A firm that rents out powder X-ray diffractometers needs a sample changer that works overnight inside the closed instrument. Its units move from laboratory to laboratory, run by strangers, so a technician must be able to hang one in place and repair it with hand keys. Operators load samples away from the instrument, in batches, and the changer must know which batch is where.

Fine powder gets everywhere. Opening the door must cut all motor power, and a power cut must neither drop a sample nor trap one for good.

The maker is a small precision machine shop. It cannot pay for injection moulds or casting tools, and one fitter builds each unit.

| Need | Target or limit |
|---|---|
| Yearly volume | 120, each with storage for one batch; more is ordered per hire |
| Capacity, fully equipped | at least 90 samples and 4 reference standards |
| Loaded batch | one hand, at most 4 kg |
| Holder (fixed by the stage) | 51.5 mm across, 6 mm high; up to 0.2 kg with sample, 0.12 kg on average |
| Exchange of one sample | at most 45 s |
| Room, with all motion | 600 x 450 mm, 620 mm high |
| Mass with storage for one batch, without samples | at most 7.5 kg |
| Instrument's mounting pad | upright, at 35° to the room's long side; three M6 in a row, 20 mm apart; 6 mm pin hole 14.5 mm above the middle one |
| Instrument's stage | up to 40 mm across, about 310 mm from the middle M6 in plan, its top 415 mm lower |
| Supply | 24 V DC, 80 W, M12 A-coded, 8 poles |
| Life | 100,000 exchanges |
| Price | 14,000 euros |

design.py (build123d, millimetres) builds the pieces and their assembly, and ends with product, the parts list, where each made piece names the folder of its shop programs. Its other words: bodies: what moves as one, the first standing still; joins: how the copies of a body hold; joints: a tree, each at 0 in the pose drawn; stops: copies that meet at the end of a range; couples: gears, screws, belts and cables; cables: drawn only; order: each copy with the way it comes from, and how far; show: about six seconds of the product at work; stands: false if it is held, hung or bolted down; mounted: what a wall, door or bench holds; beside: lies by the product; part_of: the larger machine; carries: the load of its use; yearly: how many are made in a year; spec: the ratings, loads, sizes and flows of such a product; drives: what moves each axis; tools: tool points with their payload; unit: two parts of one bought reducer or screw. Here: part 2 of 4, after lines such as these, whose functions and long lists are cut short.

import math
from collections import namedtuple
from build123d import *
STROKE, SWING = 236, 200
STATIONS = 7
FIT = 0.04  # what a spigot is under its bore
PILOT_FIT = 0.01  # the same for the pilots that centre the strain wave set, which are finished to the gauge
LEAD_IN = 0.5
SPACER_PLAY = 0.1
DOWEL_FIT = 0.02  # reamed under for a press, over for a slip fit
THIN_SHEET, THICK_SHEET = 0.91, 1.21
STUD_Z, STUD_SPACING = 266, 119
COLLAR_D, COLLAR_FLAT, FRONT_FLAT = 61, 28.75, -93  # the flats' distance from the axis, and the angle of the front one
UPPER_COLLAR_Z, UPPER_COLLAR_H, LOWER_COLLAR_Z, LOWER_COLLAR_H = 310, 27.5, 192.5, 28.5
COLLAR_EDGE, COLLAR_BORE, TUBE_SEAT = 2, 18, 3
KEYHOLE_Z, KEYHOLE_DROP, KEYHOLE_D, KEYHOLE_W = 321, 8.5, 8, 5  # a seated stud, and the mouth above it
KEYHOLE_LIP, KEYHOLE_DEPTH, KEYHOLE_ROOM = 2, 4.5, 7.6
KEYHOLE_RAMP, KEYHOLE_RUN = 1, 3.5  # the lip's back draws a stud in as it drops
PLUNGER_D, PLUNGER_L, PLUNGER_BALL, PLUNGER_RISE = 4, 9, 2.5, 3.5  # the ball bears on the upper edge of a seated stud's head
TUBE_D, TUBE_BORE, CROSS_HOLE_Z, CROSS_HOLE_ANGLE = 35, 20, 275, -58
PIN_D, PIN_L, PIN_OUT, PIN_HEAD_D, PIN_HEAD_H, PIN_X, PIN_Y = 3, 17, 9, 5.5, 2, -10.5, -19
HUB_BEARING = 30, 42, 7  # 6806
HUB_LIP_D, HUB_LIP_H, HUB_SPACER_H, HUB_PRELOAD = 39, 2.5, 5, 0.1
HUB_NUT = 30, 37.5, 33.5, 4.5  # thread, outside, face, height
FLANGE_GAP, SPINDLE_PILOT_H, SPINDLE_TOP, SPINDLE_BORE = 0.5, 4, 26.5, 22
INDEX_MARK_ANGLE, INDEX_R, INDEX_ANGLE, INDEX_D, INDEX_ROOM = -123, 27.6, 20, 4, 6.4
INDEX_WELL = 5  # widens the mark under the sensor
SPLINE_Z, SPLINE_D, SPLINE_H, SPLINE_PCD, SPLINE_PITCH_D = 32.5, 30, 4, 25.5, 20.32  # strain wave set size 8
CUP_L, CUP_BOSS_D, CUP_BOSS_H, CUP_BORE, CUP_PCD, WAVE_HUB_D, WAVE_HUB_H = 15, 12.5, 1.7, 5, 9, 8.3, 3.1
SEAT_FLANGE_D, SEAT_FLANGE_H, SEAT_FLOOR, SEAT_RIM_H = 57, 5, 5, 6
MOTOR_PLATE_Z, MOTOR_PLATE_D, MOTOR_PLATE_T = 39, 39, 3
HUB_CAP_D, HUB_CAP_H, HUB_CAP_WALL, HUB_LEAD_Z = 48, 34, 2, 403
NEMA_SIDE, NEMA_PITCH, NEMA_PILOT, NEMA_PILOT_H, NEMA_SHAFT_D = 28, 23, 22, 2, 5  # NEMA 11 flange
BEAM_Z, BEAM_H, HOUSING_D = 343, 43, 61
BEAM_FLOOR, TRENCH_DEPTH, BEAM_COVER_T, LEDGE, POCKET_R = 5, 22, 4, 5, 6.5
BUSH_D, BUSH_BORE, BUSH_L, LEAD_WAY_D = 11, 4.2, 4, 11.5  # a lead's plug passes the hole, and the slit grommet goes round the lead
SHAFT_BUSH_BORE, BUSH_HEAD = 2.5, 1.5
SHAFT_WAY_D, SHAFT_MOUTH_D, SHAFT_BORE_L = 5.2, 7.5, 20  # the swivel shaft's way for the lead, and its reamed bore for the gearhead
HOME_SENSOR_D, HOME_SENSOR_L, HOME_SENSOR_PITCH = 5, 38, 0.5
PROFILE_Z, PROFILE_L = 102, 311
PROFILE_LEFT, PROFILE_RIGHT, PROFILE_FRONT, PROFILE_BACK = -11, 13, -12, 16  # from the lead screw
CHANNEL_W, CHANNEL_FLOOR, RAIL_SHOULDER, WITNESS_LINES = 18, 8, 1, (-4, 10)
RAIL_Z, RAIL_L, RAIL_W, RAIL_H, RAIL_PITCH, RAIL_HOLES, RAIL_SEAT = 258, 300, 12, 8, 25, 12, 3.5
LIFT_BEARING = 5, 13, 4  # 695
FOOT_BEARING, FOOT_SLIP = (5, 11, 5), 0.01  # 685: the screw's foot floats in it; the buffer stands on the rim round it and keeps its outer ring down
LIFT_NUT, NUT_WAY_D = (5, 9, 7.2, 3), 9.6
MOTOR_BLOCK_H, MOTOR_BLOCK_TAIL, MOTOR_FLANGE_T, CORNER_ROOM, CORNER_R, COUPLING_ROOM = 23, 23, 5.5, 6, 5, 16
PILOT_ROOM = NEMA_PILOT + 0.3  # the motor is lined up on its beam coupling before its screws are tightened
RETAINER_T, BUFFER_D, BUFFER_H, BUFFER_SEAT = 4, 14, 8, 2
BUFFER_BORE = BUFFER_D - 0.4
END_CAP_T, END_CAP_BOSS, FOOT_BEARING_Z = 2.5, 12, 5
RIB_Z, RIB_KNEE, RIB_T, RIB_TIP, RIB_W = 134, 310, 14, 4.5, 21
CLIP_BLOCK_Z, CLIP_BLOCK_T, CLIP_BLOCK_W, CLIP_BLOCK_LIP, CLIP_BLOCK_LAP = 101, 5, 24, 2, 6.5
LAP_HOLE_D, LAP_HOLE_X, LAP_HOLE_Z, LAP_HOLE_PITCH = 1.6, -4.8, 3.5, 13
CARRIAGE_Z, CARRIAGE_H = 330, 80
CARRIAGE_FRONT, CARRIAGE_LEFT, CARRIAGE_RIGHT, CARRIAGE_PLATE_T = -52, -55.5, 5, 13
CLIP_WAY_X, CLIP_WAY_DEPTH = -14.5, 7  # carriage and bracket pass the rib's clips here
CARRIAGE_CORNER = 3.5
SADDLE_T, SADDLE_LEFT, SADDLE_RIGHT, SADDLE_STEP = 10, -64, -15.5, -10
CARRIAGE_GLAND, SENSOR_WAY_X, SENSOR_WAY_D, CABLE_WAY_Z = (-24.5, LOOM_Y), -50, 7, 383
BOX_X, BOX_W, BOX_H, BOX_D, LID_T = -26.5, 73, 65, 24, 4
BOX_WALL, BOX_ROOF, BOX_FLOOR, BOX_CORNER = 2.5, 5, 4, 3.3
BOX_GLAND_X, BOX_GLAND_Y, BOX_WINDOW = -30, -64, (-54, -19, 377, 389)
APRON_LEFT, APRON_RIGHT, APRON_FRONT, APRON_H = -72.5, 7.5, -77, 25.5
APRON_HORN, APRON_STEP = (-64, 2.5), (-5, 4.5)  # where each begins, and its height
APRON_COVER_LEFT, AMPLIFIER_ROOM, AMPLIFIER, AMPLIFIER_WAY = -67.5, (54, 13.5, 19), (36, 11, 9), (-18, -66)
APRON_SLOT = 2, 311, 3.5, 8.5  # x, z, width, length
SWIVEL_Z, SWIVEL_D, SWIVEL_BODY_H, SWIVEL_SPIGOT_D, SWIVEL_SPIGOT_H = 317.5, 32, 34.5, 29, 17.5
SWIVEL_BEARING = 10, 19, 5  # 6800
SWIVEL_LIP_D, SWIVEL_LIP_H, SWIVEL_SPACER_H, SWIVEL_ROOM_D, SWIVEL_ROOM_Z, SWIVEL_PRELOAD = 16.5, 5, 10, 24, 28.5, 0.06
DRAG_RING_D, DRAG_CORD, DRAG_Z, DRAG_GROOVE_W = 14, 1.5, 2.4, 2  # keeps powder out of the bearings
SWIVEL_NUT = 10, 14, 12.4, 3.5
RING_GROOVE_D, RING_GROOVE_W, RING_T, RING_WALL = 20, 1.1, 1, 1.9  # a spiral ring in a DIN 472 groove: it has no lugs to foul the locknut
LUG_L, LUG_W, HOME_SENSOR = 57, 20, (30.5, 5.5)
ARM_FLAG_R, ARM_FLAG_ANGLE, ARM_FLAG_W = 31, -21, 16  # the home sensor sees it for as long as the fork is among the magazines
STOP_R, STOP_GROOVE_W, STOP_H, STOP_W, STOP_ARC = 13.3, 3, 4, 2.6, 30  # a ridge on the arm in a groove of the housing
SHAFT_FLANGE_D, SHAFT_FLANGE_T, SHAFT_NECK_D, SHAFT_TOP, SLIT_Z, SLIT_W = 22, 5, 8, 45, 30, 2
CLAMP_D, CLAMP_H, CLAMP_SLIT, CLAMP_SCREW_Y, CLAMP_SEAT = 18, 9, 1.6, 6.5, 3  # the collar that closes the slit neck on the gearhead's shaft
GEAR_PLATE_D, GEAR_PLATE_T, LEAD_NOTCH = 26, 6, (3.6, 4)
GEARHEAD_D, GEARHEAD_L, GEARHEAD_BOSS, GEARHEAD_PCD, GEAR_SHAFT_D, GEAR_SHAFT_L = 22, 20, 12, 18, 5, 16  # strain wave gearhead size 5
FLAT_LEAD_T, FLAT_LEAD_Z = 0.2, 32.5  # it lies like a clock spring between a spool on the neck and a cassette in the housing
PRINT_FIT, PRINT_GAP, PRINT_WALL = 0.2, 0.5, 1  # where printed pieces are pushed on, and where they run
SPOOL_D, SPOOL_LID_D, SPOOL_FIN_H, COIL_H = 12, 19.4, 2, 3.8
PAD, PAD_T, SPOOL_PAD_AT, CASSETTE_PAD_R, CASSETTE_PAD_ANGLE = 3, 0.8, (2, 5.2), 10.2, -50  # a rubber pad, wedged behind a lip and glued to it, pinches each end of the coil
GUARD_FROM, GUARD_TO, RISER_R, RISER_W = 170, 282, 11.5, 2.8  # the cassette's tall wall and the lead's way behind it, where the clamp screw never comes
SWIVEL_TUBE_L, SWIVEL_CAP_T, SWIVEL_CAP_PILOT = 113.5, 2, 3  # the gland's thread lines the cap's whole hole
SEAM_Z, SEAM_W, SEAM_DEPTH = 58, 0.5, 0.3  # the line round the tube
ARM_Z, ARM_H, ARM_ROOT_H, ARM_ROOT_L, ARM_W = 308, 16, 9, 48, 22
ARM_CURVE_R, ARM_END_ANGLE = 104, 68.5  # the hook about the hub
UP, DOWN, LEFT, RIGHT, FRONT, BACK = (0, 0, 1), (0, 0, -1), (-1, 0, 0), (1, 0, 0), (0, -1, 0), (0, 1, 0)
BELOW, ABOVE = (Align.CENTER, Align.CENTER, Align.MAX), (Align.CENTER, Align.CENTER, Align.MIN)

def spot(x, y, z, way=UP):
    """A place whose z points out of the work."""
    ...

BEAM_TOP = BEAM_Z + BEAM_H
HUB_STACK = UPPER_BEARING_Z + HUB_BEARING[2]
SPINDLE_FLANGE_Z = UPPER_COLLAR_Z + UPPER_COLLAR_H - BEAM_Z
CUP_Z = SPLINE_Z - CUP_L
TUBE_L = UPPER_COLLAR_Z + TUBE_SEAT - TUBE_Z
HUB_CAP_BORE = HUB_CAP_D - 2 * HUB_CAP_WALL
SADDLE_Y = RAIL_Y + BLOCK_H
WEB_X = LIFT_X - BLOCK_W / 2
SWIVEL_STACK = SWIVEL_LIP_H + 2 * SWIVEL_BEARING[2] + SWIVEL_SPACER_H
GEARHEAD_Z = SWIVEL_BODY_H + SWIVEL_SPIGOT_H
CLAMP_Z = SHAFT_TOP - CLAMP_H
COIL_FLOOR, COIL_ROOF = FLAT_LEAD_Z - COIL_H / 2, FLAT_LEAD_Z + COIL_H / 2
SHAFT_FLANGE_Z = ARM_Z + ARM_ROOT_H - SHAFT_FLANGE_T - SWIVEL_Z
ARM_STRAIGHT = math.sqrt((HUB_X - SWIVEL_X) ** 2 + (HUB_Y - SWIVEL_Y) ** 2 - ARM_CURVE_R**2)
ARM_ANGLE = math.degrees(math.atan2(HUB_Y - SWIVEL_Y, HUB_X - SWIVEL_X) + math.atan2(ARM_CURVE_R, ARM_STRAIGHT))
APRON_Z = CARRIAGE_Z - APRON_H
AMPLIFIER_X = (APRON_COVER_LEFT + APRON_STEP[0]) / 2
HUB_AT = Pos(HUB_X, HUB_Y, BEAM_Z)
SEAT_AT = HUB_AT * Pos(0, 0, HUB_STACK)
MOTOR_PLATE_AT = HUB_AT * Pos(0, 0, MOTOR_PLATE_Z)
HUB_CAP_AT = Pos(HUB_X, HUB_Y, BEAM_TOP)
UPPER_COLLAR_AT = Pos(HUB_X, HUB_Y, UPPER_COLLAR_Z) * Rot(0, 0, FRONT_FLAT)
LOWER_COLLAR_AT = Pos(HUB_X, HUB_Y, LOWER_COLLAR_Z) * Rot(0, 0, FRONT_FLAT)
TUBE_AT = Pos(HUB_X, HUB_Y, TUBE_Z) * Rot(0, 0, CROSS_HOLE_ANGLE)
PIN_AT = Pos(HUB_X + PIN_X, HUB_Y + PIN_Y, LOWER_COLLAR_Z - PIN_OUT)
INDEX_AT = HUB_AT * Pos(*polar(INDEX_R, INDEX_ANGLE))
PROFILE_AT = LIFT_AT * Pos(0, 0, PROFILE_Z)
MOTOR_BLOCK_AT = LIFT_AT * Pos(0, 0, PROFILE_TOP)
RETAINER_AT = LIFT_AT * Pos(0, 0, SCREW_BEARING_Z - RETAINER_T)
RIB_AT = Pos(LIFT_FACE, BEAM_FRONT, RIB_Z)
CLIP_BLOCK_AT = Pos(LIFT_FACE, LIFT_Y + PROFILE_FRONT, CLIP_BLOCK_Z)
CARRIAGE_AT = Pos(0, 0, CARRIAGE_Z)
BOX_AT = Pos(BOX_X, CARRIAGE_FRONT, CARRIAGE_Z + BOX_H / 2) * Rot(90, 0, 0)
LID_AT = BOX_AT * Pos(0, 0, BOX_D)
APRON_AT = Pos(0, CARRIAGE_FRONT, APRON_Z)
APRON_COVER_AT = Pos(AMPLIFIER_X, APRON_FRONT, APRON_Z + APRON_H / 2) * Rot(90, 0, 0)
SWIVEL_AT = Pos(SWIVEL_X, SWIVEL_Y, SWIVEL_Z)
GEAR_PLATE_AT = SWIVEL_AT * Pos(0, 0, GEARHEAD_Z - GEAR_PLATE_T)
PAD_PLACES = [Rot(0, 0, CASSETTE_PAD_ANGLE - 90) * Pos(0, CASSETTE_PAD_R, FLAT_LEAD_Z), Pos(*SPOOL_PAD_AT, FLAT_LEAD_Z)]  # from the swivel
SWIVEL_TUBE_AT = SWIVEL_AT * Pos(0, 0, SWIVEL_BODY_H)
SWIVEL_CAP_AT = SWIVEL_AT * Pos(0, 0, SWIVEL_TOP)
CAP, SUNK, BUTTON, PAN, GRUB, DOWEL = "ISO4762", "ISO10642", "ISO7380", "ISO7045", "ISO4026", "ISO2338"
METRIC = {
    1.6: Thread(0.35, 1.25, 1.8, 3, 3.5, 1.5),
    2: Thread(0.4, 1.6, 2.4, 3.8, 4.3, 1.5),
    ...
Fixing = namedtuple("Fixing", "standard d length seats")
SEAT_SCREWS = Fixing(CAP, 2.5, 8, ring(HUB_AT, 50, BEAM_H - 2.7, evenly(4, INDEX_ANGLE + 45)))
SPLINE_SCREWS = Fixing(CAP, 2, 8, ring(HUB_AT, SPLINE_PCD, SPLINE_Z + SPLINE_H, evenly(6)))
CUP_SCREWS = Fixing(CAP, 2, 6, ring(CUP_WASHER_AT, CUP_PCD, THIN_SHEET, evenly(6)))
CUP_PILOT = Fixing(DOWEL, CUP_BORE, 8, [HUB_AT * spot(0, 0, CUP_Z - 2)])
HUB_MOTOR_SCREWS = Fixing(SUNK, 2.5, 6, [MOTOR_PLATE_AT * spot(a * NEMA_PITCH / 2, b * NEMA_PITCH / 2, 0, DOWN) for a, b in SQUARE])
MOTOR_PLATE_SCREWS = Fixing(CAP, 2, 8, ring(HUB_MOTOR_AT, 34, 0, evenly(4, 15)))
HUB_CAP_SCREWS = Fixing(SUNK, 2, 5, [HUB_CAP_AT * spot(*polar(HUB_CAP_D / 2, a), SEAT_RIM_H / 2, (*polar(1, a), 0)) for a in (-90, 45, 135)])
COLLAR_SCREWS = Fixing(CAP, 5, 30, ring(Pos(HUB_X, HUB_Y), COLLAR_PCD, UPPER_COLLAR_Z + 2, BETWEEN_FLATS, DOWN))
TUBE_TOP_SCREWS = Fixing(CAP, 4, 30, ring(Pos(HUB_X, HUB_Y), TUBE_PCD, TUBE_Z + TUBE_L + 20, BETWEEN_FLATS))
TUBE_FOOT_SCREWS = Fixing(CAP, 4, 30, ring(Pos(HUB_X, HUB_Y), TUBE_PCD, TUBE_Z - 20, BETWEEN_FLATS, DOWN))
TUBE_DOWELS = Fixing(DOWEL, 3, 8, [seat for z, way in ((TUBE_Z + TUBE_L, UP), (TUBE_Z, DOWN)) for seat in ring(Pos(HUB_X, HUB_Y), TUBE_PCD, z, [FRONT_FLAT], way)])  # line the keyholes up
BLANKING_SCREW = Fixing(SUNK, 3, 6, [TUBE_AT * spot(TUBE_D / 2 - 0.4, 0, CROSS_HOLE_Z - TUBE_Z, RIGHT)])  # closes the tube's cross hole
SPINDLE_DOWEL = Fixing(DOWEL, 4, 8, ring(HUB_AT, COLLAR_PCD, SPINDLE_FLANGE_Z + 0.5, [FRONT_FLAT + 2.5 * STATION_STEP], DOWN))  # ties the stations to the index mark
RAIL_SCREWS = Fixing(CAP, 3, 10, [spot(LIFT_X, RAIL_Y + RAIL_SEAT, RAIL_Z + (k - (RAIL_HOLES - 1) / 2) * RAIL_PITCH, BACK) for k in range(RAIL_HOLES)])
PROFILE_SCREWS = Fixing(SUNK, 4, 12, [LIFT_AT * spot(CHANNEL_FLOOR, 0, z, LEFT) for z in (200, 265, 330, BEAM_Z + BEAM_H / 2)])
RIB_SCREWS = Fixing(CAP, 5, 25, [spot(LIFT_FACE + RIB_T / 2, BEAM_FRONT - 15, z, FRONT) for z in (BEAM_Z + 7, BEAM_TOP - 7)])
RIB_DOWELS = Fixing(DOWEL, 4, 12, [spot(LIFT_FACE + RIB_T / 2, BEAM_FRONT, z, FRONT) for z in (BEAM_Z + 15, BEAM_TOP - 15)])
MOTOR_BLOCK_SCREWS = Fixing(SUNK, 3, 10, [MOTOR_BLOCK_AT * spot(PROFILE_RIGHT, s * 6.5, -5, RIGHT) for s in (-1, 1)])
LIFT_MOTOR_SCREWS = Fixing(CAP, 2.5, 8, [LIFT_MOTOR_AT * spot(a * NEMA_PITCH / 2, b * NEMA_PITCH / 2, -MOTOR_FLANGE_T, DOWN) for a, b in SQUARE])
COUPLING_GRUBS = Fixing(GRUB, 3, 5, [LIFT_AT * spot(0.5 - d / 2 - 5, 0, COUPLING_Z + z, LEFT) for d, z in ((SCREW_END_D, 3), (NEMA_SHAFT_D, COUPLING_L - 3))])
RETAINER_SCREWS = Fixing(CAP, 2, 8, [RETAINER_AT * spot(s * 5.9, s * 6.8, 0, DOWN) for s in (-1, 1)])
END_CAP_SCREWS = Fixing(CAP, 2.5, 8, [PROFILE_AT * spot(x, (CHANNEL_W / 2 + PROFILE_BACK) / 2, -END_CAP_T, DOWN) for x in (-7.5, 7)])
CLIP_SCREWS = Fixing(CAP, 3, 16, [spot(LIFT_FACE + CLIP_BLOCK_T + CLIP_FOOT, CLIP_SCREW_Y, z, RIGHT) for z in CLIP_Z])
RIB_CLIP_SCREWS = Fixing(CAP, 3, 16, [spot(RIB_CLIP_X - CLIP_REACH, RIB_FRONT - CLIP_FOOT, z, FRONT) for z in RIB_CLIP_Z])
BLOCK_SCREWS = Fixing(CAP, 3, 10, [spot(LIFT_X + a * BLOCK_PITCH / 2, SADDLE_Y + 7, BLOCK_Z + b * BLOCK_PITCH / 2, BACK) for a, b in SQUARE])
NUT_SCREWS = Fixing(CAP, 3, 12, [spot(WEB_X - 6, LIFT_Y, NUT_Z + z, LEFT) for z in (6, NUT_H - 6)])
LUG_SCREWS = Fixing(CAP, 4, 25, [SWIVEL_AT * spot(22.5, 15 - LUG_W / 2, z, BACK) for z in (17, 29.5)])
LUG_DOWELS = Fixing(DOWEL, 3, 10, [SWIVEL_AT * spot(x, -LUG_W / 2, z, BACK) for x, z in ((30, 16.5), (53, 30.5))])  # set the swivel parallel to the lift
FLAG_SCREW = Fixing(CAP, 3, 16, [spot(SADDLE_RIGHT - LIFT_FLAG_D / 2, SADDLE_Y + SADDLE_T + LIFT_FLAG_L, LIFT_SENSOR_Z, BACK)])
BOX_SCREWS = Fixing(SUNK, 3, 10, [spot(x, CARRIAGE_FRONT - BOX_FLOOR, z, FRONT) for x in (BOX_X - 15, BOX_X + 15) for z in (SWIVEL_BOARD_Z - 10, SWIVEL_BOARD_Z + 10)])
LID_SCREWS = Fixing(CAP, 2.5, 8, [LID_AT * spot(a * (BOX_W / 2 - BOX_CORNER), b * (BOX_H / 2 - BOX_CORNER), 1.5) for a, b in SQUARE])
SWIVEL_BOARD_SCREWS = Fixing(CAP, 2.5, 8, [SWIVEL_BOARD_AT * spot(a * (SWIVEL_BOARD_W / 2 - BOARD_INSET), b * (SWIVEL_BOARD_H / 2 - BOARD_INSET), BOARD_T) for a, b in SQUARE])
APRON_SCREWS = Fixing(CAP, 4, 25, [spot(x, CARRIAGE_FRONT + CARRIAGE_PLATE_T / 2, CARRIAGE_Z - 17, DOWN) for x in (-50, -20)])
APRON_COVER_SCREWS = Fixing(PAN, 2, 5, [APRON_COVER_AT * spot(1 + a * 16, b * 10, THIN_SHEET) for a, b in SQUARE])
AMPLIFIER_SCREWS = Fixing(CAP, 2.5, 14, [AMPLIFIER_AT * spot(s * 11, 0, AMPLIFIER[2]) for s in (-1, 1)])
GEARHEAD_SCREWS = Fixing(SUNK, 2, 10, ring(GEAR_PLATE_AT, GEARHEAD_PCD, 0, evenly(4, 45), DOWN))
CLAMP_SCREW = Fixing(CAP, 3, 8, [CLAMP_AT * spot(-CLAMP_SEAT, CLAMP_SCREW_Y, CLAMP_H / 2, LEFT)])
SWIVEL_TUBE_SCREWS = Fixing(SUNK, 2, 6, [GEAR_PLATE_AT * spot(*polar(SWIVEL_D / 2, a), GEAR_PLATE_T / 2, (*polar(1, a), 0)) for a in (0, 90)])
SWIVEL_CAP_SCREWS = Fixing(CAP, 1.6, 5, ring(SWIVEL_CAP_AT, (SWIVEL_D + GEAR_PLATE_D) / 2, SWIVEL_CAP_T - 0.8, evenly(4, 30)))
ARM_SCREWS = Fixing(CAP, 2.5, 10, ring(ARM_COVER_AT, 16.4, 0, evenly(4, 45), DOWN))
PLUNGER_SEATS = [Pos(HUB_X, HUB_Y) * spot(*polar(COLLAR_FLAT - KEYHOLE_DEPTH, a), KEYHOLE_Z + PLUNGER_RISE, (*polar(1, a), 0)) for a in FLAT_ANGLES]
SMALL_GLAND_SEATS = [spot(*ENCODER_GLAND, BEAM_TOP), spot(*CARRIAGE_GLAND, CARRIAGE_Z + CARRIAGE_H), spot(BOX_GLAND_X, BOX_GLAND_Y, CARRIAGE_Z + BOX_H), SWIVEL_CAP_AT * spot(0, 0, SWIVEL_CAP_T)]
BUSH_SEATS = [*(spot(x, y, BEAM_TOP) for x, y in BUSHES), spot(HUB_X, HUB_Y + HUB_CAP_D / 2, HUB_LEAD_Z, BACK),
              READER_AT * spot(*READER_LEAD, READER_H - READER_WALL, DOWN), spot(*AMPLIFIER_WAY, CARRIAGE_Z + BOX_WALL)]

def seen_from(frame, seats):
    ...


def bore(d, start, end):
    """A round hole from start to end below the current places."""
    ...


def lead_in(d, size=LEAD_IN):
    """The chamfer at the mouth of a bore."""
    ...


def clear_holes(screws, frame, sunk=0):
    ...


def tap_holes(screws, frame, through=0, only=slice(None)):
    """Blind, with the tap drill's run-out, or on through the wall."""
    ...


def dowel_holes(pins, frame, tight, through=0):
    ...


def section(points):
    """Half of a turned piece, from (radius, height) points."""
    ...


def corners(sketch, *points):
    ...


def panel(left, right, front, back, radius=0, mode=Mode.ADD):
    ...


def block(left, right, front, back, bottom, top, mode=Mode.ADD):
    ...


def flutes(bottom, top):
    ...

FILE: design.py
# ---------------------------------------------------------------- hub
def shaft_end(d, z, way):
    """A chamfered end at height z, in the order that rises; way is 1 at the top."""
    return [(d / 2, z - way * LEAD_IN), (d / 2 - LEAD_IN, z)][::way]


SPINDLE_PROFILE = [
    (0, SPINDLE_FLANGE_Z - SPINDLE_PILOT_H), *shaft_end(COLLAR_BORE - FIT, SPINDLE_FLANGE_Z - SPINDLE_PILOT_H, -1), ((COLLAR_BORE - FIT) / 2, SPINDLE_FLANGE_Z),
    *shaft_end(COLLAR_D, SPINDLE_FLANGE_Z, -1), *shaft_end(COLLAR_D, -FLANGE_GAP, 1), (HUB_LIP_D / 2 - 0.3, -FLANGE_GAP), (HUB_LIP_D / 2 - 0.3, HUB_LIP_H - 0.5),  # the gap seal
    (HUB_NUT[2] / 2, HUB_LIP_H - 0.5), (HUB_NUT[2] / 2, HUB_LIP_H), (HUB_BEARING[0] / 2, HUB_LIP_H), *shaft_end(HUB_BEARING[0], SPINDLE_TOP, 1),  # M30 x 1 at the top
    (SPINDLE_BORE / 2, SPINDLE_TOP), (SPINDLE_BORE / 2, CUP_Z), (0, CUP_Z)]


def make_hub_spindle():
    with BuildPart() as spindle:
        revolve(section(SPINDLE_PROFILE), Axis.Z)
        with BuildSketch(Plane.XY.offset(-FLANGE_GAP)):  # the index mark
            with PolarLocations(COLLAR_D / 2, 1, INDEX_MARK_ANGLE):
                SlotOverall(10, 2.4)
            with PolarLocations(INDEX_R, 1, INDEX_MARK_ANGLE):
                Circle(INDEX_WELL / 2)
        extrude(amount=-2.5, mode=Mode.SUBTRACT)
        tap_holes(COLLAR_SCREWS, HUB_AT, through=2)
        tap_holes(CUP_SCREWS, HUB_AT)
        dowel_holes(CUP_PILOT, HUB_AT, tight=True)
        dowel_holes(SPINDLE_DOWEL, HUB_AT, tight=True, through=1)
    return spindle.part


def spacer_profile(bore_d, outside, height):
    return [(bore_d / 2, 0), (outside / 2, 0), (outside / 2, height), (bore_d / 2, height)]


# Each sleeve, between the inner rings, is ground shorter than its spacer by the pair's axial play, so that the locknut preloads the bearings
HUB_SPACER_PROFILE = spacer_profile(HUB_LIP_D - 1, HUB_BEARING[1] - SPACER_PLAY, HUB_SPACER_H)
HUB_SLEEVE_PROFILE = spacer_profile(HUB_BEARING[0] + SPACER_PLAY, HUB_NUT[2], HUB_SPACER_H - HUB_PRELOAD)
SWIVEL_SPACER_PROFILE = spacer_profile(SWIVEL_LIP_D - 0.5, SWIVEL_BEARING[1] - SPACER_PLAY, SWIVEL_SPACER_H)
SWIVEL_SLEEVE_PROFILE = spacer_profile(SWIVEL_BEARING[0] + SPACER_PLAY, SWIVEL_NUT[2], SWIVEL_SPACER_H - SWIVEL_PRELOAD)


def make_hub_spacer():
    with BuildPart() as spacer:
        revolve(section(HUB_SPACER_PROFILE), Axis.Z)
    return spacer.part


def make_hub_sleeve():
    with BuildPart() as sleeve:
        revolve(section(HUB_SLEEVE_PROFILE), Axis.Z)
    return sleeve.part


SEAT_TOP = BEAM_H - HUB_STACK
SEAT_PROFILE = [
    (HUB_LIP_D / 2, 0), *shaft_end(HUB_BEARING[1] - PILOT_FIT, 0, -1), ((HUB_BEARING[1] - PILOT_FIT) / 2, SEAT_TOP - SEAT_FLANGE_H), (SEAT_FLANGE_D / 2, SEAT_TOP - SEAT_FLANGE_H), (SEAT_FLANGE_D / 2, SEAT_TOP),
    (HUB_CAP_BORE / 2 - 0.05, SEAT_TOP), *shaft_end(HUB_CAP_BORE - 0.1, SEAT_TOP + SEAT_RIM_H, 1), (MOTOR_PLATE_D / 2 + LEAD_IN, SEAT_TOP + SEAT_RIM_H), (MOTOR_PLATE_D / 2, SEAT_TOP + SEAT_RIM_H - LEAD_IN),
    (MOTOR_PLATE_D / 2, MOTOR_PLATE_Z - HUB_STACK), (SPLINE_D / 2 + 0.3, MOTOR_PLATE_Z - HUB_STACK), (SPLINE_D / 2, MOTOR_PLATE_Z - HUB_STACK - 0.3), (SPLINE_D / 2, SPLINE_Z - HUB_STACK),
    (SPINDLE_BORE / 2, SPLINE_Z - HUB_STACK), (SPINDLE_BORE / 2, SPLINE_Z - SEAT_FLOOR - HUB_STACK), (HUB_LIP_D / 2, SPLINE_Z - SEAT_FLOOR - HUB_STACK)]


def make_reducer_seat():
    with BuildPart() as seat:
        revolve(section(SEAT_PROFILE), Axis.Z)
        with seen_from(SEAT_AT, [INDEX_AT]):
            bore(INDEX_ROOM, -BEAM_H, 0)
        clear_holes(SEAT_SCREWS, SEAT_AT, sunk=3)
        tap_holes(SPLINE_SCREWS, SEAT_AT, through=1.5)
        tap_holes(MOTOR_PLATE_SCREWS, SEAT_AT)
        tap_holes(HUB_CAP_SCREWS, SEAT_AT, through=1)
    return seat.part


def make_cup_washer():
    with BuildPart() as washer:
        with BuildSketch():
            Circle(CUP_BOSS_D / 2 + 0.25)
            Circle(CUP_BORE / 2 + 0.1, mode=Mode.SUBTRACT)
            with PolarLocations(CUP_PCD / 2, len(CUP_SCREWS.seats)):
                Circle(1.1, mode=Mode.SUBTRACT)
        extrude(amount=THIN_SHEET)
    return washer.part


MOTOR_PLATE_PROFILE = [(NEMA_PILOT / 2, 0), *shaft_end(MOTOR_PLATE_D - PILOT_FIT, 0, -1), ((MOTOR_PLATE_D - PILOT_FIT) / 2, MOTOR_PLATE_T), (NEMA_PILOT / 2 + 0.3, MOTOR_PLATE_T), (NEMA_PILOT / 2, MOTOR_PLATE_T - 0.3)]


def make_motor_plate():
    with BuildPart() as plate:
        revolve(section(MOTOR_PLATE_PROFILE), Axis.Z)
        clear_holes(HUB_MOTOR_SCREWS, MOTOR_PLATE_AT)
        clear_holes(MOTOR_PLATE_SCREWS, MOTOR_PLATE_AT)
    return plate.part


HUB_CAP_PROFILE = [(HUB_CAP_BORE / 2 + LEAD_IN, 0), (HUB_CAP_D / 2, 0), *shaft_end(HUB_CAP_D, HUB_CAP_H, 1), (0, HUB_CAP_H), (0, HUB_CAP_H - HUB_CAP_WALL),
                   (HUB_CAP_BORE / 2, HUB_CAP_H - HUB_CAP_WALL), (HUB_CAP_BORE / 2, LEAD_IN)]


def make_hub_cap():
    with BuildPart() as cap:
        revolve(section(HUB_CAP_PROFILE), Axis.Z)
        clear_holes(HUB_CAP_SCREWS, HUB_CAP_AT)
        with seen_from(HUB_CAP_AT, BUSH_SEATS[3:4]):
            bore(BUSH_D, 0, 5)
    return cap.part


def collar_profile(height, top_edge):
    """With the tube's seat at the bottom."""
    r = COLLAR_D / 2
    return [(TUBE_D / 2 + LEAD_IN, 0), (r - COLLAR_EDGE, 0), (r, COLLAR_EDGE), (r, height - top_edge), (r - top_edge, height), (COLLAR_BORE / 2 + LEAD_IN, height), (COLLAR_BORE / 2, height - LEAD_IN),
            (COLLAR_BORE / 2, TUBE_SEAT), (TUBE_D / 2, TUBE_SEAT), (TUBE_D / 2, LEAD_IN)]


UPPER_COLLAR_PROFILE = collar_profile(UPPER_COLLAR_H, LEAD_IN)
LOWER_COLLAR_PROFILE = [(r, LOWER_COLLAR_H - z) for r, z in collar_profile(LOWER_COLLAR_H, COLLAR_EDGE)][::-1]


def station(stud_z):
    """What is milled away at one station: the flat, and the keyhole with room for a stud's head behind it."""
    with BuildPart() as room:
        block(COLLAR_FLAT, COLLAR_D, -COLLAR_D / 4, COLLAR_D / 4, -1, COLLAR_D)
        with BuildSketch(Plane.YZ.offset(COLLAR_FLAT)):
            with Locations((0, stud_z + KEYHOLE_DROP)):
                Circle(KEYHOLE_D / 2)
            with Locations((0, stud_z + KEYHOLE_DROP / 2)):
                SlotCenterToCenter(KEYHOLE_DROP, KEYHOLE_W, rotation=90)
        extrude(amount=-KEYHOLE_DEPTH)
        with BuildSketch(Plane.YZ.offset(COLLAR_FLAT - KEYHOLE_LIP)):
            with Locations((0, stud_z + KEYHOLE_DROP / 2)):
                SlotCenterToCenter(KEYHOLE_DROP, KEYHOLE_ROOM, rotation=90)
        extrude(amount=KEYHOLE_LIP - KEYHOLE_DEPTH)
        for rise, run in ((KEYHOLE_RAMP, 0), (0, KEYHOLE_RUN)):
            with BuildSketch(Plane.YZ.offset(COLLAR_FLAT - KEYHOLE_LIP + rise)):
                with Locations((0, stud_z + KEYHOLE_DROP - run)):
                    Circle(KEYHOLE_ROOM / 2 - 0.01)
        loft()
    return room.part


def make_upper_collar():
    with BuildPart() as collar:
        revolve(section(UPPER_COLLAR_PROFILE), Axis.Z)
        with PolarLocations(0, STATIONS):
            add(station(KEYHOLE_Z - UPPER_COLLAR_Z), mode=Mode.SUBTRACT)
        tap_holes(Fixing(GRUB, PLUNGER_D, PLUNGER_L, PLUNGER_SEATS), UPPER_COLLAR_AT, through=7)
        clear_holes(COLLAR_SCREWS, UPPER_COLLAR_AT, sunk=3)
        clear_holes(TUBE_TOP_SCREWS, UPPER_COLLAR_AT, sunk=6)
        for pins in (TUBE_DOWELS, SPINDLE_DOWEL):
            dowel_holes(pins, UPPER_COLLAR_AT, tight=False)
    return collar.part


def make_lower_collar():
    with BuildPart() as collar:
        revolve(section(LOWER_COLLAR_PROFILE), Axis.Z)
        with PolarLocations(0, STATIONS):
            add(station(KEYHOLE_Z - STUD_SPACING - LOWER_COLLAR_Z), mode=Mode.SUBTRACT)
        clear_holes(TUBE_FOOT_SCREWS, LOWER_COLLAR_AT, sunk=6)
        dowel_holes(TUBE_DOWELS, LOWER_COLLAR_AT, tight=False)
        with seen_from(LOWER_COLLAR_AT, [PIN_AT]):
            bore(PIN_D - DOWEL_FIT, -PIN_L - 0.5, 0)
    return collar.part


TUBE_PROFILE = [(TUBE_BORE / 2, 0), *shaft_end(TUBE_D - FIT, 0, -1), *shaft_end(TUBE_D - FIT, TUBE_L, 1), (TUBE_BORE / 2, TUBE_L)]


def make_hub_tube():
    with BuildPart() as tube:
        revolve(section(TUBE_PROFILE), Axis.Z)
        tap_holes(BLANKING_SCREW, TUBE_AT, through=3)
        with seen_from(TUBE_AT, BLANKING_SCREW.seats):  # the countersink, carried out to the round face
            with Locations((0, 0, LEAD_IN)):
                Cone(BLANKING_SCREW.d / 2, 1.12 * BLANKING_SCREW.d + LEAD_IN, 0.62 * BLANKING_SCREW.d + LEAD_IN, align=BELOW, mode=Mode.SUBTRACT)
        tap_holes(TUBE_TOP_SCREWS, TUBE_AT)
        tap_holes(TUBE_FOOT_SCREWS, TUBE_AT)
        dowel_holes(TUBE_DOWELS, TUBE_AT, tight=True)
    return tube.part


PIN_PROFILE = [(0, -PIN_HEAD_H), *shaft_end(PIN_HEAD_D, -PIN_HEAD_H, -1), (PIN_HEAD_D / 2, 0), (PIN_D / 2 + 0.01, 0), *shaft_end(PIN_D + 0.02, PIN_L, 1), (0, PIN_L)]


def make_headed_pin():
    with BuildPart() as pin:
        revolve(section(PIN_PROFILE), Axis.Z)
    return pin.part


# ---------------------------------------------------------------- lift
EXTRUSION = [
    (PROFILE_LEFT, PROFILE_FRONT), *[(x + dx, PROFILE_FRONT + dy) for x in WITNESS_LINES for dx, dy in ((-0.4, 0), (0, 0.4), (0.4, 0))], (PROFILE_RIGHT, PROFILE_FRONT),
    (PROFILE_RIGHT, PROFILE_BACK + RAIL_SHOULDER), (PROFILE_LEFT, PROFILE_BACK + RAIL_SHOULDER), (PROFILE_LEFT, CHANNEL_W / 2), (CHANNEL_FLOOR, CHANNEL_W / 2),
    (CHANNEL_FLOOR, -CHANNEL_W / 2), (PROFILE_LEFT, -CHANNEL_W / 2)]

def make_lift_profile():
    with BuildPart() as profile:
        with BuildSketch():
            Polygon(*EXTRUSION, align=None)
        extrude(amount=PROFILE_L)
        block(-RAIL_W / 2, PROFILE_RIGHT, PROFILE_BACK, PROFILE_BACK + RAIL_SHOULDER, 0, PROFILE_L, Mode.SUBTRACT)  # seat and shoulder of the 12 mm rail
        tap_holes(RAIL_SCREWS, PROFILE_AT, through=2)
        tap_holes(CLIP_SCREWS, PROFILE_AT, through=2)
        tap_holes(END_CAP_SCREWS, PROFILE_AT)
        clear_holes(PROFILE_SCREWS, PROFILE_AT)
        clear_holes(MOTOR_BLOCK_SCREWS, PROFILE_AT)
    return profile.part


def make_lift_rib():
    with BuildPart() as rib:
        with BuildSketch(Plane.XZ):
            Polygon((0, 0), (RIB_TIP, 0), (RIB_T, RIB_KNEE - RIB_Z), (RIB_T, BEAM_TOP - RIB_Z), (0, BEAM_TOP - RIB_Z), align=None)
        extrude(amount=RIB_W)
        tap_holes(PROFILE_SCREWS, RIB_AT, through=10)
        tap_holes(RIB_CLIP_SCREWS, RIB_AT)
        clear_holes(RIB_SCREWS, RIB_AT, sunk=10)
        dowel_holes(RIB_DOWELS, RIB_AT, tight=False)
    return rib.part


def channel_plug(height):
    """The outline of what reaches into the profile's channel."""
    with BuildSketch(Plane.XY.offset(height)) as plan:
        panel(PROFILE_LEFT, CHANNEL_FLOOR, 0.1 - CHANNEL_W / 2, CHANNEL_W / 2 - 0.1, 1)
    return plan.sketch


def make_motor_block():
    side, seat = NEMA_SIDE / 2, 2 * LIFT_BEARING[2]
    with BuildPart() as holder:
        with BuildSketch():
            RectangleRounded(NEMA_SIDE, NEMA_SIDE, 1)
        extrude(amount=MOTOR_BLOCK_H)
        extrude(channel_plug(0), -MOTOR_BLOCK_TAIL)
        with BuildSketch(Plane.XY.offset(MOTOR_BLOCK_H - MOTOR_FLANGE_T)):  # room for the motor's screws
            with GridLocations(NEMA_SIDE, NEMA_SIDE, 2, 2):
                RectangleRounded(2 * CORNER_ROOM, 2 * CORNER_ROOM, CORNER_R)
        extrude(amount=-MOTOR_BLOCK_H - MOTOR_BLOCK_TAIL, mode=Mode.SUBTRACT)
        with Locations((0, 0, MOTOR_BLOCK_H)):
            bore(PILOT_ROOM, 0, NEMA_PILOT_H + 0.3)
            lead_in(PILOT_ROOM)
            bore(COUPLING_ROOM, 0, MOTOR_BLOCK_H - 3)
        with Locations(spot(0, 0, -MOTOR_BLOCK_TAIL, DOWN)):
            bore(LIFT_BEARING[1], 0, seat)
            lead_in(LIFT_BEARING[1], 0.3)
            bore(LIFT_NUT[1] + 1.5, 0, seat + LIFT_NUT[3] + 1)
            bore(NUT_WAY_D, 0, MOTOR_BLOCK_TAIL + 4)  # the locknut and its tube key come down here
        with seen_from(MOTOR_BLOCK_AT, COUPLING_GRUBS.seats):
            bore(4.2, -side, 0)
        clear_holes(LIFT_MOTOR_SCREWS, MOTOR_BLOCK_AT)
        tap_holes(MOTOR_BLOCK_SCREWS, MOTOR_BLOCK_AT)
        tap_holes(RETAINER_SCREWS, MOTOR_BLOCK_AT)
    return holder.part


def make_bearing_retainer():
    with BuildPart() as retainer:
        extrude(channel_plug(0), RETAINER_T)
        with Locations(spot(0, 0, 0, DOWN)):
            bore(BUFFER_BORE, 0, BUFFER_SEAT)
            bore(LIFT_BEARING[1] - 2.5, 0, RETAINER_T)
        clear_holes(RETAINER_SCREWS, RETAINER_AT)
    return retainer.part


def make_lift_end_cap():
    with BuildPart() as cap:
        with BuildSketch():
            panel(PROFILE_LEFT - 0.5, PROFILE_RIGHT, PROFILE_FRONT, PROFILE_BACK, 1)
        extrude(amount=-END_CAP_T)
        extrude(channel_plug(0), END_CAP_BOSS)
        with Locations((0, 0, END_CAP_BOSS)):
            bore(BUFFER_BORE, 0, BUFFER_SEAT)
            bore(FOOT_BEARING[1], 0, END_CAP_BOSS - FOOT_BEARING_Z)
            bore(FOOT_BEARING[1] - 2, 0, END_CAP_BOSS - FOOT_BEARING_Z + 1.5)
        with Locations((0, 0, END_CAP_BOSS - BUFFER_SEAT)):
            lead_in(FOOT_BEARING[1], 0.2)
        clear_holes(END_CAP_SCREWS, PROFILE_AT)
    return cap.part


def make_clip_block():
    with BuildPart() as holder:
        with BuildSketch():
            panel(0, CLIP_BLOCK_T, -CLIP_BLOCK_LIP, CLIP_BLOCK_W - CLIP_BLOCK_LIP)
            panel(-CLIP_BLOCK_LAP, 0, -CLIP_BLOCK_LIP, 0)
        extrude(amount=RIB_Z - CLIP_BLOCK_Z - 0.2)
        with Locations(*[spot(LAP_HOLE_X, -CLIP_BLOCK_LIP, LAP_HOLE_Z + k * LAP_HOLE_PITCH, FRONT) for k in range(3)]):
            bore(LAP_HOLE_D, 0, CLIP_BLOCK_LIP)
        clear_holes(CLIP_SCREWS, CLIP_BLOCK_AT)
    return holder.part


# ---------------------------------------------------------------- carriage
def make_carriage():
    plate, back = CARRIAGE_FRONT + CARRIAGE_PLATE_T, SADDLE_Y + SADDLE_T
    with BuildPart() as carriage:
        with BuildSketch() as plan:
            Polygon((CARRIAGE_LEFT, CARRIAGE_FRONT), (CARRIAGE_RIGHT, CARRIAGE_FRONT), (CARRIAGE_RIGHT, plate), (WEB_X, plate), (WEB_X, SADDLE_Y), (SADDLE_RIGHT, SADDLE_Y),
                    (SADDLE_RIGHT, back), (SADDLE_LEFT, back), (SADDLE_LEFT, SADDLE_STEP), (CARRIAGE_LEFT, SADDLE_STEP), align=None)
            chamfer(corners(plan, (CARRIAGE_LEFT, CARRIAGE_FRONT), (CARRIAGE_RIGHT, CARRIAGE_FRONT)), 1.5)
        extrude(amount=CARRIAGE_H)
        block(CLIP_WAY_X, CARRIAGE_RIGHT, plate - CLIP_WAY_DEPTH, plate, 0, CARRIAGE_H, Mode.SUBTRACT)
        with BuildSketch(Plane.XZ.offset(-CARRIAGE_FRONT)):
            with Locations((CARRIAGE_RIGHT, CARRIAGE_H)):
                RegularPolygon(CARRIAGE_CORNER, 4)
        extrude(amount=-CARRIAGE_PLATE_T, mode=Mode.SUBTRACT)
        with BuildSketch(Plane.XZ.offset(-CARRIAGE_FRONT)):  # the loom turns into the box here
            with Locations((CARRIAGE_GLAND[0], CABLE_WAY_Z + 2 - CARRIAGE_Z)):
                RectangleRounded(10, 16, 3.5)
        extrude(amount=-10.5, mode=Mode.SUBTRACT)
        with Locations((*CARRIAGE_GLAND, CARRIAGE_H)):
            bore(8, 0, 8)  # M8
            bore(METRIC[8].core, 0, 20)
        with Locations(spot(SENSOR_WAY_X, CARRIAGE_FRONT, CABLE_WAY_Z - CARRIAGE_Z, FRONT)):
            bore(SENSOR_WAY_D, 0, back - CARRIAGE_FRONT)
        clear_holes(BLOCK_SCREWS, CARRIAGE_AT, sunk=4)
        clear_holes(NUT_SCREWS, CARRIAGE_AT, sunk=7)
        for screws in (LUG_SCREWS, APRON_SCREWS, FLAG_SCREW):
            tap_holes(screws, CARRIAGE_AT)
        tap_holes(BOX_SCREWS, CARRIAGE_AT, only=slice(2))
        tap_holes(BOX_SCREWS, CARRIAGE_AT, through=1, only=slice(2, 4))
        dowel_holes(LUG_DOWELS, CARRIAGE_AT, tight=True)
    return carriage.part


def make_box():
    x, y = BOX_W / 2, BOX_H / 2
    left, right, low, high = BOX_WINDOW
    with BuildPart() as box:
        with BuildSketch():
            RectangleRounded(BOX_W, BOX_H, BOX_CORNER)
        extrude(amount=BOX_D)
        with BuildSketch(Plane.XY.offset(BOX_FLOOR)) as room:
            panel(BOX_WALL - x, x - BOX_WALL, BOX_WALL - y, y - BOX_ROOF)
            with GridLocations(BOX_W - 2 * BOX_CORNER, BOX_H - 2 * BOX_CORNER, 2, 2):
                Circle(BOX_CORNER + 0.5, mode=Mode.SUBTRACT)
            fillet(room.vertices(), 3.3)
        extrude(amount=BOX_D, mode=Mode.SUBTRACT)
        with BuildSketch():
            panel(left - BOX_X, right - BOX_X, low - CARRIAGE_Z - y, high - CARRIAGE_Z - y, 3.5)
        extrude(amount=BOX_FLOOR, mode=Mode.SUBTRACT)
        with seen_from(BOX_AT, SMALL_GLAND_SEATS[2:3]):
            bore(8, 0, BOX_ROOF)  # M8
        with seen_from(BOX_AT, [spot(*AMPLIFIER_WAY, CARRIAGE_Z, DOWN)]):
            bore(BUSH_D, 0, BOX_WALL)
        clear_holes(BOX_SCREWS, BOX_AT)
        tap_holes(LID_SCREWS, BOX_AT)
        tap_holes(SWIVEL_BOARD_SCREWS, BOX_AT, through=3)
    return box.part


def make_box_lid():
    with BuildPart() as lid:
        with BuildSketch():
            RectangleRounded(BOX_W, BOX_H, BOX_CORNER)
        extrude(amount=LID_T)
        chamfer(lid.faces().sort_by(Axis.Z)[-1].edges(), LEAD_IN)
        clear_holes(LID_SCREWS, LID_AT, sunk=LID_T)
    return lid.part


def make_carriage_bracket():
    front, slot_x, slot_z, slot_w, slot_l = APRON_FRONT - CARRIAGE_FRONT, *APRON_SLOT
    with BuildPart() as bracket:
        with BuildSketch() as plan:
            panel(APRON_LEFT, APRON_RIGHT, front, CARRIAGE_PLATE_T)
            panel(CLIP_WAY_X, APRON_RIGHT, CARRIAGE_PLATE_T - CLIP_WAY_DEPTH, CARRIAGE_PLATE_T, mode=Mode.SUBTRACT)
            fillet(corners(plan, (APRON_LEFT, CARRIAGE_PLATE_T), (CLIP_WAY_X, CARRIAGE_PLATE_T - CLIP_WAY_DEPTH), (APRON_RIGHT, CARRIAGE_PLATE_T - CLIP_WAY_DEPTH)), POCKET_R)
            fillet(corners(plan, (APRON_LEFT, front)), 4.5)
            fillet(corners(plan, (APRON_RIGHT, front)), 2.5)
        extrude(amount=APRON_H + APRON_HORN[1])
        block(APRON_HORN[0], APRON_RIGHT, front, CARRIAGE_PLATE_T, APRON_H, 2 * APRON_H, Mode.SUBTRACT)
        block(APRON_STEP[0], APRON_RIGHT, front, CARRIAGE_PLATE_T, APRON_H - APRON_STEP[1], APRON_H, Mode.SUBTRACT)
        with BuildSketch(Plane.XZ.offset(-front)):
            with Locations((AMPLIFIER_X, APRON_H / 2)):
                RectangleRounded(*AMPLIFIER_ROOM[:2], 3.3)
        extrude(amount=-AMPLIFIER_ROOM[2], mode=Mode.SUBTRACT)
        with BuildSketch(Plane.XZ.offset(-front)):
            with Locations((slot_x, slot_z - APRON_Z)):
                SlotOverall(slot_l, slot_w, rotation=90)
        extrude(amount=-3, mode=Mode.SUBTRACT)
        with seen_from(APRON_AT, [spot(*AMPLIFIER_WAY, CARRIAGE_Z)]):
            bore(LEAD_WAY_D, 0, APRON_H / 2)
        clear_holes(APRON_SCREWS, APRON_AT, sunk=10)
        tap_holes(APRON_COVER_SCREWS, APRON_AT)
        tap_holes(AMPLIFIER_SCREWS, APRON_AT)
    return bracket.part


def make_bracket_cover():
    length = APRON_STEP[0] - APRON_COVER_LEFT
    with BuildPart() as cover:
        with BuildSketch() as flat:
            Rectangle(length, APRON_H - 0.5)
            fillet(corners(flat, (length, -APRON_H)), 5)
            fillet(corners(flat, (length, APRON_H), (-length, APRON_H), (-length, -APRON_H)), 1)
        extrude(amount=THIN_SHEET)
        clear_holes(APRON_COVER_SCREWS, APRON_COVER_AT)
    return cover.part


# ---------------------------------------------------------------- swivel and arm
def stop_arc(height, arm_angle, swing, width):
    """What the stop ridge, opposite the arm, covers in a swing."""
    with BuildSketch(Plane.XY.offset(height)) as plan:
        with BuildLine() as track:
            CenterArc((0, 0), STOP_R, arm_angle + 180 - STOP_ARC / 2, swing + STOP_ARC)
        SlotArc(track.wire(), width)
    return plan.sketch


def make_swivel_housing():
    r = SWIVEL_D / 2
    with BuildPart() as housing:
        with BuildSketch() as plan:
            Circle(r)
            panel(0, LUG_L, -LUG_W / 2, LUG_W / 2)
            fillet(corners(plan, (r, LUG_W / 2), (r, -LUG_W / 2)), POCKET_R)
            fillet(corners(plan, (LUG_L, LUG_W / 2), (LUG_L, -LUG_W / 2)), 1.5)
        extrude(amount=SWIVEL_BODY_H)
        Cylinder((SWIVEL_SPIGOT_D - FIT) / 2, GEARHEAD_Z, align=ABOVE)
        chamfer(housing.faces().sort_by(Axis.Z)[-1].edges(), 0.3)
        with Locations((0, 0, GEARHEAD_Z)):
            bore(GEAR_PLATE_D, 0, GEAR_PLATE_T)
            lead_in(GEAR_PLATE_D, 0.3)
            bore(SWIVEL_ROOM_D, 0, GEARHEAD_Z - SWIVEL_ROOM_Z)
            bore(SWIVEL_BEARING[1], 0, GEARHEAD_Z - SWIVEL_LIP_H)
            bore(SWIVEL_LIP_D, 0, GEARHEAD_Z)
        with Locations((0, 0, SWIVEL_ROOM_Z)):
            lead_in(SWIVEL_BEARING[1])
        with Locations(spot(0, 0, 0, DOWN)):
            lead_in(SWIVEL_LIP_D)
        with Locations((0, 0, SWIVEL_STACK + RING_GROOVE_W)):
            bore(RING_GROOVE_D, 0, RING_GROOVE_W)
        extrude(stop_arc(0, ARM_ANGLE, SWING, STOP_GROOVE_W), STOP_H, UP, mode=Mode.SUBTRACT)
        extrude(flutes(SWIVEL_BODY_H - 18, SWIVEL_BODY_H - 1.5), 3, mode=Mode.SUBTRACT)
        with Locations(spot(*HOME_SENSOR, 0, DOWN)):
            bore(HOME_SENSOR_D, 0, 12)
            bore(METRIC[HOME_SENSOR_D].clear, 12, SWIVEL_BODY_H)
        with seen_from(SWIVEL_AT, CLAMP_SCREW.seats):
            bore(METRIC[CLAMP_SCREW.d].counterbore, -r, 0)
        clear_holes(LUG_SCREWS, SWIVEL_AT, sunk=6)
        clear_holes(SWIVEL_TUBE_SCREWS, SWIVEL_AT)
        dowel_holes(LUG_DOWELS, SWIVEL_AT, tight=False)
    return housing.part


def make_swivel_spacer():
    with BuildPart() as spacer:
        revolve(section(SWIVEL_SPACER_PROFILE), Axis.Z)
    return spacer.part


def make_swivel_sleeve():
    with BuildPart() as sleeve:
        revolve(section(SWIVEL_SLEEVE_PROFILE), Axis.Z)
    return sleeve.part


SHAFT_THREAD_END = SWIVEL_STACK + SWIVEL_NUT[3] + 1
SHAFT_LAND_D = SWIVEL_LIP_D - 0.2
SHAFT_PROFILE = [
    (SHAFT_MOUTH_D / 2, SHAFT_FLANGE_Z), *shaft_end(SHAFT_FLANGE_D - FIT, SHAFT_FLANGE_Z, -1), ((SHAFT_FLANGE_D - FIT) / 2, SHAFT_FLANGE_Z + SHAFT_FLANGE_T),
    (SHAFT_LAND_D / 2, SHAFT_FLANGE_Z + SHAFT_FLANGE_T), (SHAFT_LAND_D / 2, DRAG_Z - DRAG_GROOVE_W / 2), (DRAG_RING_D / 2, DRAG_Z - DRAG_GROOVE_W / 2),
    (DRAG_RING_D / 2, DRAG_Z + DRAG_GROOVE_W / 2), (SHAFT_LAND_D / 2, DRAG_Z + DRAG_GROOVE_W / 2), (SHAFT_LAND_D / 2, SWIVEL_LIP_H - 0.5),
    (SWIVEL_NUT[2] / 2, SWIVEL_LIP_H - 0.5), (SWIVEL_NUT[2] / 2, SWIVEL_LIP_H), (SWIVEL_BEARING[0] / 2, SWIVEL_LIP_H), *shaft_end(SWIVEL_BEARING[0], SHAFT_THREAD_END, 1),  # M10 x 0.75
    (SHAFT_NECK_D / 2, SHAFT_THREAD_END), *shaft_end(SHAFT_NECK_D, SHAFT_TOP, 1), (GEAR_SHAFT_D / 2 + 0.01, SHAFT_TOP),
    (GEAR_SHAFT_D / 2 + 0.01, SHAFT_TOP - SHAFT_BORE_L), (SHAFT_WAY_D / 2, SHAFT_TOP - SHAFT_BORE_L), (SHAFT_WAY_D / 2, SHAFT_FLANGE_Z + BUSH_HEAD), (SHAFT_MOUTH_D / 2, SHAFT_FLANGE_Z + BUSH_HEAD)]


def make_swivel_shaft():
    with BuildPart() as shaft:
        revolve(section(SHAFT_PROFILE), Axis.Z)
        with BuildSketch(Plane.XZ):  # lets the neck close, and the holder sensor's lead out
            with Locations((0, SHAFT_TOP)):
                SlotOverall(2 * (SHAFT_TOP - SLIT_Z), SLIT_W, rotation=90)
        extrude(amount=SHAFT_NECK_D, both=True, mode=Mode.SUBTRACT)
        tap_holes(ARM_SCREWS, SWIVEL_AT, through=1)
    return shaft.part


def make_lead_spool():
    """Stands on the shaft's shoulder, carries the clamp collar at its height, and keys the collar's slit to the shaft's."""
    neck, (pad_x, pad_y), side = (SHAFT_NECK_D + PRINT_FIT) / 2, SPOOL_PAD_AT, SLIT_W / 2 - PRINT_FIT
    low, way = COIL_FLOOR + PRINT_GAP, (pad_y - PAD_T / 2, pad_y + PAD_T / 2)
    with BuildPart() as spool:
        revolve(section([(neck, SHAFT_THREAD_END), (neck + PRINT_WALL, SHAFT_THREAD_END), (neck + PRINT_WALL, low), (SPOOL_D / 2, low), (SPOOL_D / 2, COIL_ROOF),
                         (SPOOL_LID_D / 2, COIL_ROOF), (SPOOL_LID_D / 2, CLAMP_Z), (neck, CLAMP_Z)]), Axis.Z)
        with BuildSketch(Plane.XY.offset(low)):  # the lip
            panel(-SLIT_W, pad_x + PAD / 2, way[0], way[1] + PRINT_WALL, 0.45)
        extrude(amount=COIL_ROOF - low)
        with BuildSketch(Plane.XY.offset(COIL_ROOF)) as lead_way:  # narrower than the shaft's slit, so that the lead bends round a nose and off the steel
            Polygon((-side, 0), (side / 2, 0), (side / 2, way[0]), (SPOOL_D / 2, way[0]), (SPOOL_D / 2, way[1]), (-side, way[1]), align=None)
            fillet(corners(lead_way, (side / 2, way[0])), 0.6)
        extrude(amount=SHAFT_THREAD_END - COIL_ROOF, mode=Mode.SUBTRACT)
        block(-side, side, -SPOOL_D / 2 + PRINT_WALL, -GEAR_SHAFT_D / 2 - PRINT_GAP, low, CLAMP_Z)  # key in the shaft's slit
        block(PRINT_FIT - CLAMP_SLIT / 2, CLAMP_SLIT / 2 - PRINT_FIT, -CLAMP_D / 2, -neck, CLAMP_Z, CLAMP_Z + SPOOL_FIN_H)  # fin in the collar's
    return spool.part


def make_lead_cassette():
    """A cup round the coil, which the spool's lid closes. The gearhead plate holds its tall wall down, and clocks it by the tongue."""
    outer, rim, eye = SWIVEL_ROOM_D / 2 - PRINT_FIT, SPOOL_LID_D / 2 + PRINT_GAP, (SHAFT_NECK_D + PRINT_FIT) / 2 + PRINT_WALL + PRINT_GAP
    wall, under, top, tongue = outer - PRINT_WALL, SWIVEL_ROOM_Z + PRINT_GAP, GEARHEAD_Z - GEAR_PLATE_T - PRINT_FIT, LEAD_NOTCH[0] / 2 - PRINT_FIT
    with BuildPart() as cassette:
        revolve(section([(eye, under), (rim, under), (rim, SWIVEL_ROOM_Z), *shaft_end(2 * outer, SWIVEL_ROOM_Z, -1), (outer, CLAMP_Z), (rim, CLAMP_Z), (rim, COIL_ROOF), (wall, COIL_ROOF), (wall, COIL_FLOOR), (eye, COIL_FLOOR)]), Axis.Z)
        revolve(section([(rim, CLAMP_Z), (outer, CLAMP_Z), (outer, top), (rim, top)]).rotate(Axis.Z, GUARD_FROM), Axis.Z, GUARD_TO - GUARD_FROM)
        block(-tongue, tongue, -RISER_R, -rim, top, top + GEAR_PLATE_T / 2)
        block(-RISER_W / 2, RISER_W / 2, -SWIVEL_ROOM_D, 2 * FLAT_LEAD_T - RISER_R, COIL_FLOOR, GEARHEAD_Z, Mode.SUBTRACT)  # the lead rises between this groove and the housing
        block(-RISER_W / 2, 1.5 * RISER_W, -SWIVEL_ROOM_D, -CASSETTE_PAD_R + PRINT_WALL, COIL_FLOOR, COIL_ROOF, Mode.SUBTRACT)  # and comes out to it here
        with Locations(PAD_PLACES[0] * Pos(0, 0, -COIL_H / 2)):
            Box(PAD, 2 * PRINT_WALL + PAD_T, COIL_H - PRINT_GAP, align=ABOVE)  # the lip, and a flat on the wall
            Box(PAD + 2 * PRINT_GAP, PAD_T, 2 * COIL_H, align=ABOVE, mode=Mode.SUBTRACT)
    return cassette.part


GEAR_PLATE_PROFILE = [(GEARHEAD_BOSS / 2, 0), *shaft_end(GEAR_PLATE_D - FIT, 0, -1), ((GEAR_PLATE_D - FIT) / 2, GEAR_PLATE_T), (GEARHEAD_BOSS / 2 + 0.3, GEAR_PLATE_T), (GEARHEAD_BOSS / 2, GEAR_PLATE_T - 0.3)]


def make_gearhead_plate():
    with BuildPart() as plate:
        revolve(section(GEAR_PLATE_PROFILE), Axis.Z)
        block(-LEAD_NOTCH[0] / 2, LEAD_NOTCH[0] / 2, -GEAR_PLATE_D / 2, LEAD_NOTCH[1] - GEAR_PLATE_D / 2, 0, GEAR_PLATE_T, Mode.SUBTRACT)  # way for the holder sensor's lead
        clear_holes(GEARHEAD_SCREWS, GEAR_PLATE_AT)
        tap_holes(SWIVEL_TUBE_SCREWS, GEAR_PLATE_AT)
    return plate.part


SWIVEL_TUBE_PROFILE = [(SWIVEL_SPIGOT_D / 2 + 0.3, 0), (SWIVEL_D / 2 - 0.3, 0), (SWIVEL_D / 2, 0.3), (SWIVEL_D / 2, SEAM_Z), (SWIVEL_D / 2 - SEAM_DEPTH, SEAM_Z),
                       (SWIVEL_D / 2 - SEAM_DEPTH, SEAM_Z + SEAM_W), (SWIVEL_D / 2, SEAM_Z + SEAM_W), (SWIVEL_D / 2, SWIVEL_TUBE_L), (GEAR_PLATE_D / 2, SWIVEL_TUBE_L),
                       (GEAR_PLATE_D / 2, SWIVEL_SPIGOT_H + 0.5), (SWIVEL_SPIGOT_D / 2, SWIVEL_SPIGOT_H + 0.5), (SWIVEL_SPIGOT_D / 2, 0.3)]


def make_swivel_tube():
    with BuildPart() as tube:
        revolve(section(SWIVEL_TUBE_PROFILE), Axis.Z)
        extrude(flutes(SWIVEL_TUBE_L - 11, SWIVEL_TUBE_L - 1), 3, mode=Mode.SUBTRACT)
        clear_holes(SWIVEL_TUBE_SCREWS, SWIVEL_TUBE_AT)
        tap_holes(SWIVEL_CAP_SCREWS, SWIVEL_TUBE_AT)
    return tube.part


SWIVEL_CAP_PROFILE = [(4, -SWIVEL_CAP_PILOT), *shaft_end(GEAR_PLATE_D - 0.3, -SWIVEL_CAP_PILOT, -1), (GEAR_PLATE_D / 2 - 0.15, 0), (SWIVEL_D / 2, 0), (SWIVEL_D / 2, SWIVEL_CAP_T - 0.8),
                      (GEAR_PLATE_D / 2 - 0.5, SWIVEL_CAP_T - 0.8), (GEAR_PLATE_D / 2 - 1.3, SWIVEL_CAP_T), (4, SWIVEL_CAP_T)]  # tapped M8 for the gland


def make_swivel_cap():
    with BuildPart() as cap:
        revolve(section(SWIVEL_CAP_PROFILE), Axis.Z)
        clear_holes(SWIVEL_CAP_SCREWS, SWIVEL_CAP_AT)
    return cap.part


def along_arm(width):
    """A band along the arm's middle: straight from the swivel, then round the hub."""
    with BuildSketch() as band:
        with BuildLine() as hook:
            CenterArc((ARM_STRAIGHT, -ARM_CURVE_R), ARM_CURVE_R, 90, ARM_END_ANGLE - ARM_ANGLE - 90)
        SlotArc(hook.wire(), width)
        with Locations((ARM_STRAIGHT / 2, 0)):
            SlotCenterToCenter(ARM_STRAIGHT, width)
    return band.sketch


def arm_outline():
    with BuildSketch() as plan:
        add(along_arm(ARM_W))
        Circle(SWIVEL_D / 2)
        with PolarLocations(ARM_FLAG_R / 2, 1, ARM_FLAG_ANGLE):
            SlotCenterToCenter(ARM_FLAG_R, ARM_FLAG_W)
        fillet(corners(plan, (ARM_W / 2, ARM_W / 2), (ARM_W / 2, -ARM_W / 2)), 10)
        fillet(corners(plan, (ARM_FLAG_R + ARM_FLAG_W / 2, -ARM_W / 2)), POCKET_R)
    return plan.sketch
